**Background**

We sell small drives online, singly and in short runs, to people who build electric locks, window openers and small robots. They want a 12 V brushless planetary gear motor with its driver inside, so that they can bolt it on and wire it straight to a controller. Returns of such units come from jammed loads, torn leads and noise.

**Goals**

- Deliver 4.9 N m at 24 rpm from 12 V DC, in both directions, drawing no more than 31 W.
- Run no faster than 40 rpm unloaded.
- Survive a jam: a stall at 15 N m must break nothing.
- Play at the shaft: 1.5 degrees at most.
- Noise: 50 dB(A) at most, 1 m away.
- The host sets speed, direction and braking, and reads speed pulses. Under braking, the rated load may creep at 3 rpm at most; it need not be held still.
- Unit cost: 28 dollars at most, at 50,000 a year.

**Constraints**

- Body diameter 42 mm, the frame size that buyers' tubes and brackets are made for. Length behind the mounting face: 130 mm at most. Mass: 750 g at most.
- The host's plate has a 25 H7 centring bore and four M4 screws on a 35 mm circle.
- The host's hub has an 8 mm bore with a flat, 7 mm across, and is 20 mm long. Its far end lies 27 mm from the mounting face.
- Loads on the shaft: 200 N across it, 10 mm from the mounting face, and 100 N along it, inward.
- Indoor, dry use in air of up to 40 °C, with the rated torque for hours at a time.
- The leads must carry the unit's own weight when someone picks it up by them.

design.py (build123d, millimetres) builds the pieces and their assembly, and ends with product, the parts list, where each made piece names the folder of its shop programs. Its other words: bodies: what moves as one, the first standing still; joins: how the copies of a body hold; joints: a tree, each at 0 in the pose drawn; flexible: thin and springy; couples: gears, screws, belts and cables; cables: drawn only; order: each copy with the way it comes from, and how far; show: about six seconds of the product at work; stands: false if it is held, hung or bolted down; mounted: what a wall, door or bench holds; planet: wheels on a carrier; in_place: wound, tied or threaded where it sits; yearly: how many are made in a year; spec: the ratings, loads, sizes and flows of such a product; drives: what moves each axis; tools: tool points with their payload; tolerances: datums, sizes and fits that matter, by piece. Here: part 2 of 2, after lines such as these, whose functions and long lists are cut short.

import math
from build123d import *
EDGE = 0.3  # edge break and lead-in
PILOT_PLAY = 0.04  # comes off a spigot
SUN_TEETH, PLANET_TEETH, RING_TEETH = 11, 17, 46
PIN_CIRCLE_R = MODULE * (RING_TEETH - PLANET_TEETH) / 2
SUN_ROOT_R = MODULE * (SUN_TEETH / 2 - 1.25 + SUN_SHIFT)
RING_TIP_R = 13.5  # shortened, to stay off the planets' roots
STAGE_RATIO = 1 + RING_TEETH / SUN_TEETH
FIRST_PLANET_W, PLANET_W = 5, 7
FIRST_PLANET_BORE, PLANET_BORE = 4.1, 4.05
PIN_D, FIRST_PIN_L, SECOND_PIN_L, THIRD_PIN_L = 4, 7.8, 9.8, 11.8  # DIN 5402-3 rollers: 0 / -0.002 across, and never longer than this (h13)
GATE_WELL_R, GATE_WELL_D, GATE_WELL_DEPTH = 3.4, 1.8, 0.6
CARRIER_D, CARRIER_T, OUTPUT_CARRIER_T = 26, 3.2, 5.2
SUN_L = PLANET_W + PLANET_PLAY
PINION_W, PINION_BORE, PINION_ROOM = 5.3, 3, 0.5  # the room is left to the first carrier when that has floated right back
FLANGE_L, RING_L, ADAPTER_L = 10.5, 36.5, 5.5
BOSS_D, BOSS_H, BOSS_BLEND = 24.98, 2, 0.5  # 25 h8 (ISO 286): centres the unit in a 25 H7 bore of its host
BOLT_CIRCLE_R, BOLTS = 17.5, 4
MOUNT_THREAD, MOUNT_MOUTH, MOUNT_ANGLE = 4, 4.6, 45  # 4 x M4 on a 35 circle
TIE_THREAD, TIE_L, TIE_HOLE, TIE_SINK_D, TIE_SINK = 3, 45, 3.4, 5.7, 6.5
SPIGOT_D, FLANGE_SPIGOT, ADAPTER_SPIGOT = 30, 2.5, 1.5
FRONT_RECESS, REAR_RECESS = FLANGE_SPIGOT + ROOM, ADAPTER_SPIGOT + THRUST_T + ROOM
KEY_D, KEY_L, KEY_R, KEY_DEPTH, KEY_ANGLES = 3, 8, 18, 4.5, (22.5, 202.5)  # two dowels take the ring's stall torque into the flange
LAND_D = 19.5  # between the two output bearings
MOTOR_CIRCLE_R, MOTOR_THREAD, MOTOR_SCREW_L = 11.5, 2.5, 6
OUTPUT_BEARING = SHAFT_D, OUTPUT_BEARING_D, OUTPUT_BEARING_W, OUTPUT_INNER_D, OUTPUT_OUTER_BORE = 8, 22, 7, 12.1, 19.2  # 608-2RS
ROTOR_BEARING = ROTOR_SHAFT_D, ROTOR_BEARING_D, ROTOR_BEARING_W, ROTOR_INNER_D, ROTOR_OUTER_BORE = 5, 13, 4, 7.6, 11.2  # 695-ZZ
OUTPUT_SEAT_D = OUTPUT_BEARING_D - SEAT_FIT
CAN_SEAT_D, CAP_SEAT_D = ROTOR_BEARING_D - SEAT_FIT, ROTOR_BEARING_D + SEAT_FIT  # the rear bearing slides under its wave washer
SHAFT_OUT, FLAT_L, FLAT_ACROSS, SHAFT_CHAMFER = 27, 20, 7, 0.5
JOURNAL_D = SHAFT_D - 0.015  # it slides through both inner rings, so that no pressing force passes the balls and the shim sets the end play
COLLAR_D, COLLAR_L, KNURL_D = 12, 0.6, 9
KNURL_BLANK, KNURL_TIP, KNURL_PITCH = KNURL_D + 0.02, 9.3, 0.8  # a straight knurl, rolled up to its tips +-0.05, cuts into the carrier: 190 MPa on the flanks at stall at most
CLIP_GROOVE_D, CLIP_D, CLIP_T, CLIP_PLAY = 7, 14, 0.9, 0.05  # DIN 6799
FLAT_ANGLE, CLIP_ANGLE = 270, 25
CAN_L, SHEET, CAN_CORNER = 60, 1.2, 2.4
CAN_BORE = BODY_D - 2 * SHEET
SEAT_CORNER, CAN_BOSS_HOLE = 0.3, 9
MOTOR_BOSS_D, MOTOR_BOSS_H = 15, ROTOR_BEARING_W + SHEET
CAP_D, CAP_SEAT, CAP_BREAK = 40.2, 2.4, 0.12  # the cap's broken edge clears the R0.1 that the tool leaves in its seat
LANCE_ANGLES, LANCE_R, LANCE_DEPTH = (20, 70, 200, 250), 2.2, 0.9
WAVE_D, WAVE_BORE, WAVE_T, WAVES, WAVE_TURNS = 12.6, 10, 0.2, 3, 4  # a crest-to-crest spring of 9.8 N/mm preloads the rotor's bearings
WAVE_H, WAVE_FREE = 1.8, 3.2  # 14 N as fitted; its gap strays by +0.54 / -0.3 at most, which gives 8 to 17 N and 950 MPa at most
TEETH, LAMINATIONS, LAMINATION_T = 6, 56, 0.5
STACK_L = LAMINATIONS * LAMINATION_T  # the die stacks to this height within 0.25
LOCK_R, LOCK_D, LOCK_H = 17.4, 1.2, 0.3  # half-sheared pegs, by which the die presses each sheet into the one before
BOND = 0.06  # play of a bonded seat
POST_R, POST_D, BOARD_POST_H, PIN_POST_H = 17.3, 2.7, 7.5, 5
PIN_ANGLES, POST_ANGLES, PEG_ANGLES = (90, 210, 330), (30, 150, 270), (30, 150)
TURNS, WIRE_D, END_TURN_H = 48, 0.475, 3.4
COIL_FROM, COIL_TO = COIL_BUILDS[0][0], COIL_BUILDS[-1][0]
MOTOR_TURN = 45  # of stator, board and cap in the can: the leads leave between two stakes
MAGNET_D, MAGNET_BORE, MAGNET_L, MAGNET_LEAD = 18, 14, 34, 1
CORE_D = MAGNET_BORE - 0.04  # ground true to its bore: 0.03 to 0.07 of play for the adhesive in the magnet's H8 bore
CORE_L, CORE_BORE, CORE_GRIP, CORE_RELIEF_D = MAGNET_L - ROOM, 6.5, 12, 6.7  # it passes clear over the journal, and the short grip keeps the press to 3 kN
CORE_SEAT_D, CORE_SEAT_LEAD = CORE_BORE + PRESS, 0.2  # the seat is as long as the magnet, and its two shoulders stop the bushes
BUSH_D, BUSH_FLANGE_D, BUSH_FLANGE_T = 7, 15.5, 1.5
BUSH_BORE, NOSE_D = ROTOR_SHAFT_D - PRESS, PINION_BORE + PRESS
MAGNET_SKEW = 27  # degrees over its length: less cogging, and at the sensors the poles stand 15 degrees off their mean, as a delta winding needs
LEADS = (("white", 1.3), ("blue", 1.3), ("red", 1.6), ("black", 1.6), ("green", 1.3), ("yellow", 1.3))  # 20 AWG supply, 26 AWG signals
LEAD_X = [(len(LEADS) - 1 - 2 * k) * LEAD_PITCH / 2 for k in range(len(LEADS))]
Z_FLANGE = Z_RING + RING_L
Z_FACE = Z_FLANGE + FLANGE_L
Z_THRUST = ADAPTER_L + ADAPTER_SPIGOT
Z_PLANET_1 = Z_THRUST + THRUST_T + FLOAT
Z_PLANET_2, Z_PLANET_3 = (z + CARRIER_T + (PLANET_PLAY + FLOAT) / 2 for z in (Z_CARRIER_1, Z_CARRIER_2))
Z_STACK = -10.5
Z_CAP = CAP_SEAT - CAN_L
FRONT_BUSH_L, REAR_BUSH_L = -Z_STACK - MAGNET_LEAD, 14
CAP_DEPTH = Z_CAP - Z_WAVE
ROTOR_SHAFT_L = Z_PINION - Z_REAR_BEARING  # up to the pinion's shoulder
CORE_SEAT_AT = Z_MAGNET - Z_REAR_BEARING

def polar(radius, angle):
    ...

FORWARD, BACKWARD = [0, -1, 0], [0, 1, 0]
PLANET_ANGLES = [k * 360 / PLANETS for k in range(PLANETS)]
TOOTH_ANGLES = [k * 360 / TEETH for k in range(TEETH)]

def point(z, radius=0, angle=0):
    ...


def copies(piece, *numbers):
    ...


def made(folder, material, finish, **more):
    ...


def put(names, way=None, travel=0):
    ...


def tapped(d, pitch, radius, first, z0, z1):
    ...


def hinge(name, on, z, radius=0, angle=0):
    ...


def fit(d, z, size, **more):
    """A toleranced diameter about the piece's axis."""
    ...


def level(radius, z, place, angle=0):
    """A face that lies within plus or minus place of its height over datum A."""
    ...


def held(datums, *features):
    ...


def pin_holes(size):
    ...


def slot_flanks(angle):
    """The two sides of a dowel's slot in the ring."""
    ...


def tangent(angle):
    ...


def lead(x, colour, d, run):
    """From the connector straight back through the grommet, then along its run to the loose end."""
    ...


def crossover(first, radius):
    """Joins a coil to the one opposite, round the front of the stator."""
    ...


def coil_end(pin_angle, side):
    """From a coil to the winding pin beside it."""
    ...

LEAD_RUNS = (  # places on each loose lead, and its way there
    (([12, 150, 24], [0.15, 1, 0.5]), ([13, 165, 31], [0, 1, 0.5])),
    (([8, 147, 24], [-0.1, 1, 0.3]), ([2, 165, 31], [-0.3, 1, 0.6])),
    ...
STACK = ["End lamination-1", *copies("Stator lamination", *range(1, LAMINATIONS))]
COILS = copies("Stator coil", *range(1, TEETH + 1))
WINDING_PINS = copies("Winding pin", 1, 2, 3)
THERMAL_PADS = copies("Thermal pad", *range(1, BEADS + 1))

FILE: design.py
# Each stage: its carrier's joint and copy, its planets, their pins and station, and the joint and copy of its sun
STAGES = (
    ("first carrier", "Sun carrier-1", copies("First planet gear", 1, 2, 3), copies("First planet pin", 1, 2, 3), Z_PLANET_1 + FIRST_PLANET_W / 2, "rotor", "Pinion-1"),
    ("second carrier", "Sun carrier-2", copies("Planet gear", 1, 2, 3), copies("Second planet pin", 1, 2, 3), Z_PLANET_2 + PLANET_W / 2, "first carrier", "Sun carrier-1"),
    ("output", "Output carrier-1", copies("Planet gear", 4, 5, 6), copies("Third planet pin", 1, 2, 3), Z_PLANET_3 + PLANET_W / 2, "second carrier", "Sun carrier-2"),
)
RATED_TORQUE, STALL_TORQUE, FREE_RPM = 4.9, 15, 35
JOINT_FACE = polar(BOLT_CIRCLE_R, 70)  # a place between the holes, on the faces where flange, ring and adapter meet
BUSH_FACE_R = (BUSH_BORE + BUSH_D) / 4 + EDGE / 2

product = {
    "name": "42 mm brushless planetary gear motor, 12 V, 139:1",
    "yearly": 50000,
    "pieces": {
        "Front flange": made("front_flange", "aluminium 6061-T6", "aluminium", threads=tapped(MOUNT_THREAD, 0.7, BOLT_CIRCLE_R, MOUNT_ANGLE, FLANGE_L, 0)),
        "Ring gear": made("ring_gear", "sintered steel", "blackened steel"),
        "Motor adapter": made("motor_adapter", "aluminium 6061-T6", "aluminium"),
        "Output shaft": made("output_shaft", "stainless steel 420", "stainless steel"),
        "Output carrier": made("output_carrier", "alloy steel 42CrMo4", "steel"),
        "Sun carrier": made("sun_carrier", "sintered steel", "steel"),
        "Planet gear": made("planet_gear", "sintered steel", "steel"),
        "First planet gear": made("first_planet_gear", "acetal (POM)", "white plastic"),
        "Pinion": made("pinion", "case-hardening steel 16MnCr5", "steel"),
        "Thrust washer": made("thrust_washer", "spring steel", "steel"),
        "Motor can": made("motor_can", "steel DC01", "black paint", set=True),
        "Rear cap": made("rear_cap", "steel DC01", "black paint"),
        "Stator lamination": made("stator_lamination", "electrical steel M400-50A", "steel"),
        "End lamination": made("end_lamination", "electrical steel M400-50A", "steel"),
        "Front insulator": made("front_insulator", "PA6-GF30", "black plastic"),
        "Rear insulator": made("rear_insulator", "PA6-GF30", "black plastic"),
        "Rotor shaft": made("rotor_shaft", "stainless steel 420", "stainless steel"),
        "Rotor core": made("rotor_core", "sintered steel", "steel"),
        "Front bush": made("front_bush", "brass C360", "brass"),
        "Rear bush": made("rear_bush", "brass C360", "brass"),
        "Driver board": made("driver_board", "FR4", "green plastic"),
        "Grommet": made("grommet", "rubber NBR", "black rubber"),
        "Tie screw, thread lock": {"bought": f"ISO4762 M{TIE_THREAD}x{TIE_L}", "finish": "blackened steel"},
        "Motor screw, thread lock": {"bought": f"ISO4762 M{MOTOR_THREAD}x{MOTOR_SCREW_L}", "finish": "blackened steel"},
        "Ring dowel": {"bought": f"hardened dowel pin {KEY_D} m6 x {KEY_L}, steel, ISO 8734", "material": "hardened steel, 60 HRC", "finish": "ground steel", "grams": 0.45},
        "Output bearing outer ring": {"bought": "BEARING 608"},
        "Output bearing inner ring": {"bought": "BEARING 608"},
        "Output bearing seal": {"bought": "rubber seal, as fitted to a 608-2RS", "material": "rubber NBR", "finish": "black rubber", "grams": 0.15},
        "Rotor bearing outer ring": {"bought": "BEARING 695"},
        "Rotor bearing inner ring": {"bought": "BEARING 695"},
        "Shim": {"bought": "shim ring 8 x 14 x 0.5, steel, DIN 988", "material": "steel strip, cold rolled", "finish": "steel", "grams": 0.4},
        "E-clip": {"bought": f"DIN6799 {CLIP_GROOVE_D}", "finish": "blackened steel"},
        "Wave washer": {"bought": f"crest-to-crest wave spring for a 13 mm bore, {WAVE_D} x {WAVE_BORE} x {WAVE_T}, {WAVE_TURNS} turns, {WAVE_FREE} free, 14 N at {WAVE_H}", "material": "spring steel", "finish": "bright steel", "grams": 0.29, "flexible": True},
        **{f"{stage} planet pin": {"bought": f"needle roller {PIN_D} x {length} as a pin, DIN 5402-3, grade G2, 0/-0.002, length h13", "material": "hardened steel, 60 HRC", "finish": "ground steel", "grams": round(length / 10, 2)}
           for stage, length in (("First", FIRST_PIN_L), ("Second", SECOND_PIN_L), ("Third", THIRD_PIN_L))},
        "Rotor magnet": {"bought": f"bonded neodymium ring magnet {MAGNET_D} x {MAGNET_BORE} x {MAGNET_L}, grade 11 MGOe, Br 0.70 to 0.74 T, bore H8, four poles skewed {MAGNET_SKEW} degrees", "material": "bonded neodymium", "finish": "black paint", "grams": 20},
        "Stator coil": {"bought": f"enamelled copper wire {WIRE_D}, grade 1, class 155, {TURNS} turns", "material": "copper", "finish": "copper", "grams": 6.2},
        "Winding pin": {"bought": "necked solder terminal pin 1 x 8, tinned brass", "material": "brass", "finish": "tin", "grams": 0.05},
        "Thermal pad": {"bought": "form-in-place thermal pad: self-bonding silicone gap filler, 2 W/mK, to 200 C", "material": "silicone", "finish": "light grey rubber", "grams": 0.2},
        "Lead connector": {"bought": "board-in connector, 6 way, 2.5 mm pitch, 4 A", "material": "PA66", "finish": "white plastic", "grams": 0.6},
        "Warning label": {"bought": "hot-surface warning label, ISO 7010 W017, 25 x 12 x 0.1, self-adhesive polyester, to 150 C", "material": "polyester (PET)", "finish": "yellow plastic", "grams": 0.04},
    },
    "bodies": {
        "frame": ["Front flange-1"],
        "output": ["Output shaft-1", "Output carrier-1", "Shim-1", "E-clip-1", *copies("Output bearing inner ring", 1, 2), *STAGES[2][3]],
        **{name: [carrier, *pins] for name, carrier, _, pins, *_ in STAGES[:2]},
        "rotor": ["Rotor shaft-1", "Rotor core-1", "Rotor magnet-1", "Front bush-1", "Rear bush-1", "Pinion-1", *copies("Rotor bearing inner ring", 1, 2)],
        **{f"{name} planet {k}": [gear] for name, _, gears, *_ in STAGES for k, gear in enumerate(gears, 1)},
    },
    "joins": [
        *[[name, "Front flange-1", "press"] for name in copies("Output bearing outer ring", 1, 2) + copies("Ring dowel", 1, 2)],
        *[[seal, f"Output bearing outer ring-{k // 2 + 1}", "press"] for k, seal in enumerate(copies("Output bearing seal", 1, 2, 3, 4))],
        ["Output carrier-1", "Output shaft-1", "press"],
        *[[name, carrier, "press"] for _, carrier, _, pins, *_ in STAGES for name in pins],
        *[[name, "Rotor shaft-1", "press"] for name in ("Rotor core-1", "Front bush-1", "Rear bush-1", "Pinion-1", *copies("Rotor bearing inner ring", 1, 2))],
        ["Rotor magnet-1", "Rotor core-1", "glue"],
        ["Rotor bearing outer ring-1", "Motor can-1", "press"],
        *[[sheet, before, "press"] for before, sheet in zip(STACK, STACK[1:])],  # interlocked in the die
        *[[name, "Motor can-1", "glue"] for name in STACK],
        *[[name, insulator, "tie"] for name in COILS for insulator in ("Front insulator-1", "Rear insulator-1")],  # wound tight over both and varnished
        *[["Rear insulator-1", name, "overmould"] for name in WINDING_PINS],
        *[[name, "Driver board-1", "solder"] for name in (*WINDING_PINS, "Lead connector-1")],
        *[[name, other, "glue"] for name in THERMAL_PADS for other in ("Driver board-1", "Motor can-1")],  # the silicone bonds itself as it cures
        ["Motor can-1", "Rear cap-1", "stake"],
        ["Warning label-1", "Motor can-1", "glue"],
    ],
    "joints": [  # the first two carriers have no bearing, but float between their planets
        hinge("output", "frame", Z_FLANGE + FLANGE_L / 2),
        hinge("second carrier", "frame", Z_PLANET_3 + PLANET_W / 2),
        hinge("first carrier", "frame", Z_PLANET_2 + PLANET_W / 2),
        hinge("rotor", "frame", Z_STACK - STACK_L / 2),
        *[hinge(f"{name} planet {k}", name, z, PIN_CIRCLE_R, a) for name, _, _, _, z, *_ in STAGES for k, a in enumerate(PLANET_ANGLES, 1)],
    ],
    "couples": [
        couple for name, _, gears, _, _, sun_joint, sun in STAGES[::-1] for couple in (
            *({"follows": f"{name} planet {k}", "drive": name, "ratio": -RING_TEETH / PLANET_TEETH, "between": [gear, "Ring gear-1"]} for k, gear in enumerate(gears, 1)),
            {"follows": sun_joint, "drive": name, "ratio": STAGE_RATIO, "between": [sun, gears[0]], "planet": True})
    ],
    "drives": [{"joint": "output", "by": [STACK[LAMINATIONS // 2], "Rotor magnet-1"], "rated": RATED_TORQUE, "peak": STALL_TORQUE, "speed": 6 * FREE_RPM}],
    # +12 V: the host's fused supply, 2.6 A rated and 4 A at most, by the red and black leads to the board's three half bridges.
    # +3.3 V: the board's regulator, about 20 mA, for its controller, its comparators, its thermistor and its three Hall sensors.
    # Protection: each synchronous half bridge has a shunt, whose comparator ends the pulse at 7 A; a fourth dumps the rail into a resistor at 15 V.
    # The controller brakes at 3 A from any speed: on the green lead, on a rail that is high or cut, on a stall of 0.3 s, and at 120 C.
    # Motor: each half bridge feeds a winding pin; two coils end on each pin, and a crossover joins opposite coils (delta).
    # Signals: blue speed, white direction and green brake into the controller; yellow speed pulses out. The host stops it by cutting the supply.
    "cables": [
        *[lead(x, colour, d, run) for x, (colour, d), run in zip(LEAD_X, LEADS, LEAD_RUNS)],
        *[crossover(MOTOR_TURN + a, COIL_FROM + 0.8 + k) for k, a in enumerate(TOOTH_ANGLES[::2])],
        *[coil_end(MOTOR_TURN + a, side) for a in PIN_ANGLES for side in (-1, 1)],
    ],
    "order": [
        {"group": "stack", "steps": [put(STACK[0]), *[put(name, BACKWARD, 2) for name in STACK[1:]]]},  # the die does this, and gives the stack out as one part
        {"group": "terminal plate", "steps": [put(WINDING_PINS), put("Rear insulator-1", FORWARD, 10)]},  # moulded round the pins, not pushed on
        {"group": "stator", "steps": [
            put("@stack"),
            put("Front insulator-1", FORWARD, 15),
            put("@terminal plate", BACKWARD, 15),
            {"put": COILS, "in_place": "wound"}]},
        {"group": "rotor", "steps": [
            put("Rotor shaft-1"),
            put("Front bush-1", FORWARD, 30),
            put("Rotor core-1", BACKWARD, 60),  # the press's anvil backs the bush
            put("Rotor magnet-1", BACKWARD, 60),
            put("Rear bush-1", BACKWARD, 30)]},
        {"group": "harness", "steps": [put("Lead connector-1"), put("Grommet-1", BACKWARD, 10)]},  # it comes complete from the harness maker
        {"group": "board", "steps": [put("Driver board-1"), put("@harness", BACKWARD, 10)]},  # then programmed and tried on its test pads
        {"group": "cap", "steps": [put("Rear cap-1"), put("Wave washer-1", FORWARD, 10)]},  # a dab of grease keeps the washer in the cup
        {"group": "motor", "steps": [
            put("Motor can-1"),
            put(["Rotor bearing outer ring-1", "Rotor bearing inner ring-1"], BACKWARD, 70),
            put("@stator", BACKWARD, 65),
            put("@rotor", BACKWARD, 80),  # a tube through the boss's hole backs the bearing's inner ring
            put("@board", BACKWARD, 30),
            {"put": THERMAL_PADS, "in_place": "poured"},  # once the winding pins are soldered
            put(["Rotor bearing outer ring-2", "Rotor bearing inner ring-2"], BACKWARD, 15),
            put("Pinion-1", FORWARD, 15),  # while the shaft's tail is still bare and can take the press's force
            put("@cap", BACKWARD, 15),
            put("Warning label-1", tangent(0), 20),
            put("Motor adapter-1", FORWARD, 20),
            put(copies("Motor screw, thread lock", 1, 2, 3, 4), FORWARD, 20)]},
        *[{"group": name, "steps": [put(carrier), put(pins, BACKWARD, 15)]} for name, carrier, _, pins, *_ in STAGES[:2]],
        {"group": "output shaft", "steps": [put("Output carrier-1"), put("Output shaft-1", FORWARD, 15), put(STAGES[2][3], BACKWARD, 15)]},
        *[{"group": f"bearing {k}", "steps": [  # it is bought with its seals in
            put([f"Output bearing outer ring-{k}", f"Output bearing inner ring-{k}"]),
            put(f"Output bearing seal-{2 * k - 1}", BACKWARD, 5),
            put(f"Output bearing seal-{2 * k}", FORWARD, 5)]} for k in (1, 2)],
        put("Front flange-1"),
        put(copies("Ring dowel", 1, 2), BACKWARD, 10),
        put("@bearing 1", FORWARD, 15),  # both are pressed by their outer rings
        put("@bearing 2", BACKWARD, 15),
        put("@output shaft", BACKWARD, 50),  # it slides in by hand
        put("Shim-1", FORWARD, 30),
        put("E-clip-1", tangent(CLIP_ANGLE + 90), 30),
        # The train is stacked with the shaft down: each planet goes on a pin that is in sight, and each sun is turned until it drops in
        put("Ring gear-1", BACKWARD, 20),
        put(STAGES[2][2], BACKWARD, 40),  # each stage goes in with 1 g of lithium grease, which isn't drawn
        put("@second carrier", BACKWARD, 40),
        put(STAGES[1][2], BACKWARD, 30),
        put("@first carrier", BACKWARD, 30),
        put(STAGES[0][2], BACKWARD, 15),
        put("Thrust washer-1", BACKWARD, 10),
        put("@motor", BACKWARD, 15),
        put(copies("Tie screw, thread lock", 1, 2, 3, 4), FORWARD, 60),
    ],
    "show": [{"move": {"output": 540}, "seconds": 3, "steady": True}, {"move": {"output": 450}, "seconds": 1}, {"move": {"output": 0}, "seconds": 2.5, "steady": True}],
    "tools": [{"on": "Output shaft-1", "at": point(Z_FACE + 10, 25), "payload_kg": 20}],  # 50 kg cm as the rated side load on a 25 mm lever of the host's
    "tolerances": {
        "Front flange": held([[*JOINT_FACE, 0], [OUTPUT_SEAT_D / 2, 0, 1]],  # B: the rear seat; the front one lies within 4 minutes of arc of it
                             fit(OUTPUT_SEAT_D, 1, "JS6", ra=0.8), fit(OUTPUT_SEAT_D, FLANGE_L - 1, "JS6", position=0.02, ra=0.8),
                             fit(SPIGOT_D - PILOT_PLAY, -FLANGE_SPIGOT / 2, "js7", position=0.02), fit(BOSS_D, FLANGE_L + BOSS_H / 2, "js7", position=0.03),
                             level((LAND_D + OUTPUT_SEAT_D) / 4, OUTPUT_BEARING_W - FLANGE_SPIGOT, 0.05),
                             *[{"at": [*polar(KEY_R, a), KEY_DEPTH / 2], "size": "JS7", "position": 0.05} for a in KEY_ANGLES]),
        "Ring gear": held([[*JOINT_FACE, 0], [*polar(RING_TIP_R, 180 / RING_TEETH), RING_L / 2]],  # B: the teeth, on which it is held for grinding
                          *[fit(SPIGOT_D, z, "JS7", position=0.02) for z in (REAR_RECESS / 2, RING_L - FRONT_RECESS / 2)], {"at": [*JOINT_FACE, RING_L], "place": 0.05},
                          *[flank for a in KEY_ANGLES for flank in slot_flanks(a)]),  # with the dowels' places and both pilots they take 0.095 of the 0.096 a side
        "Motor adapter": held([[*JOINT_FACE, ADAPTER_L], [SPIGOT_D / 2, 0, ADAPTER_L + ADAPTER_SPIGOT / 2]],
                              fit(SPIGOT_D - PILOT_PLAY, ADAPTER_L + ADAPTER_SPIGOT / 2, "js7"), fit(MOTOR_BOSS_D + PILOT_PLAY, ADAPTER_L / 2, "JS7", position=0.02),
                              *[level(MOTOR_CIRCLE_R, z, 0.05) for z in (0, Z_THRUST)]),
        "Output shaft": held([[COLLAR_D / 2 - 1, 0, 0], [JOURNAL_D / 2, 0, OUTPUT_BEARING_W]],
                             fit(JOURNAL_D, OUTPUT_BEARING_W, "js5", ra=0.4), fit(KNURL_BLANK, -COLLAR_L - OUTPUT_CARRIER_T / 2, "js7", position=0.02),  # before it is knurled
                             level(COLLAR_D / 2 - 1, -COLLAR_L, 0.05), level(0, -COLLAR_L - OUTPUT_CARRIER_T, 0.1)),
        "Output carrier": held([[-PIN_CIRCLE_R, 0, OUTPUT_CARRIER_T], [KNURL_D / 2, 0, OUTPUT_CARRIER_T / 2]],
                               fit(KNURL_D, OUTPUT_CARRIER_T / 2, "JS7"), *pin_holes("JS6"), level(-PIN_CIRCLE_R, 0, 0.05)),
        "Sun carrier": held([[-PIN_CIRCLE_R, 0, 0]], *pin_holes("JS5"), level(-PIN_CIRCLE_R, CARRIER_T, 0.07), level(0, CARRIER_T + SUN_L, 0.1)),
        "Planet gear": held([[-GATE_WELL_R, 0, 0]], fit(PLANET_BORE, PLANET_W / 2, "JS8"), level(-GATE_WELL_R, PLANET_W, 0.07)),
        "First planet gear": held([[-GATE_WELL_R, 0, 0]], level(-GATE_WELL_R, FIRST_PLANET_W, 0.07)),
        "Pinion": held([[SUN_ROOT_R - EDGE, 0, 0]], fit(PINION_BORE, PINION_W / 2, "JS5"), level(SUN_ROOT_R - EDGE, PINION_W, 0.05)),
        "Motor can": held([[(CAN_BOSS_HOLE + CAN_SEAT_D) / 4, 0, ROTOR_BEARING_W], [CAN_SEAT_D / 2, 0, ROTOR_BEARING_W / 2]],  # A: the floor of the bearing's seat
                          fit(CAN_SEAT_D, ROTOR_BEARING_W / 2, "JS6", ra=0.8), fit(MOTOR_BOSS_D, ROTOR_BEARING_W / 2, "js7", position=0.03),
                          {"at": [*polar(CAP_D / 2, MOTOR_TURN), Z_CAP - SHEET / 2], "size": "H8", "position": 0.03}, fit(CAN_BORE, -CAN_L / 2, "H10"),
                          level(MOTOR_CIRCLE_R, 0, 0.1), level((CAN_BORE + CAP_D) / 4, Z_CAP, 0.05, MOTOR_TURN), level(CAN_BORE / 2 - LANCE_DEPTH / 2, Z_STACK, 0.15, LANCE_ANGLES[0])),
        "Rear cap": held([[MOTOR_CIRCLE_R, 0, 0], [CAP_SEAT_D / 2, 0, -CAP_DEPTH / 2]],
                         fit(CAP_SEAT_D, -CAP_DEPTH / 2, "JS6", ra=0.8), fit(CAP_D - PILOT_PLAY, -SHEET / 2, "h10"), level(0, -CAP_DEPTH, 0.1)),
        **{piece: held([[LOCK_R + 1, 0, 0]], {"at": [*polar((CAN_BORE - BOND) / 2, 180 / TEETH), LAMINATION_T / 2], "size": "h10"}) for piece in ("Stator lamination", "End lamination")},
        "Rear insulator": held([[POST_R + 1, 0, 0]], *[level(POST_R + 1, BOARD_POST_H, 0.1, a) for a in POST_ANGLES]),
        "Rotor shaft": held([[BUSH_FACE_R - EDGE, 0, CORE_SEAT_AT + MAGNET_L], [ROTOR_SHAFT_D / 2, 0, ROTOR_BEARING_W]],
                            *[fit(d, z, "js5", ra=0.4) for d, z in ((ROTOR_SHAFT_D, ROTOR_BEARING_W), (ROTOR_SHAFT_D, ROTOR_SHAFT_L - ROTOR_BEARING_W), (CORE_SEAT_D, CORE_SEAT_AT + CORE_GRIP), (NOSE_D, ROTOR_SHAFT_L + PINION_W / 2))],
                            level(BUSH_FACE_R - EDGE, CORE_SEAT_AT, 0.05), level((NOSE_D + ROTOR_SHAFT_D) / 4 - EDGE / 2, ROTOR_SHAFT_L, 0.05)),
        "Rotor core": held([[MAGNET_BORE / 3, 0, 0], [CORE_BORE / 2, 0, CORE_GRIP / 2]],  # B: the bore, on which it is held for grinding
                           fit(CORE_BORE, CORE_GRIP / 2, "JS6"), fit(CORE_D, CORE_L / 2, "js6", position=0.02)),
        **{piece: held([[BUSH_FACE_R, 0, 0]], fit(BUSH_BORE, length / 2, "JS6"), level(BUSH_FACE_R, length, 0.05)) for piece, length in (("Front bush", FRONT_BUSH_L), ("Rear bush", REAR_BUSH_L))},
    },
    "stands": False,
    "mounted": ["Front flange-1"],
    "spec": {
        "volts": 12,
        # At the rated torque it sheds 12 W at 24 rpm and 13 to 16 W at full speed. In free air the can rises 50 to 63 K, and the board 7 K more:
        # 110 C at most in air of 40 C, under the 115 C at which the current is lowered. In warmer air the torque for good falls by 3% a kelvin.
        "watts": 31,  # at most, at the rated torque
        "grams": 680,  # an estimate: 372 g of gearhead and about 310 g of motor
        "mates": [["Front flange-1", "PCD 35"]],
        "loads": [
            {"joint": "output", "newton_metres": RATED_TORQUE},
            {"on": "Output shaft-1", "newtons": 200, "way": [0, 0, -1], "at": point(Z_FACE + 10)},
            {"on": "Output shaft-1", "newtons": 100, "way": BACKWARD, "at": point(Z_FACE + SHAFT_OUT)},
        ],
    },
}
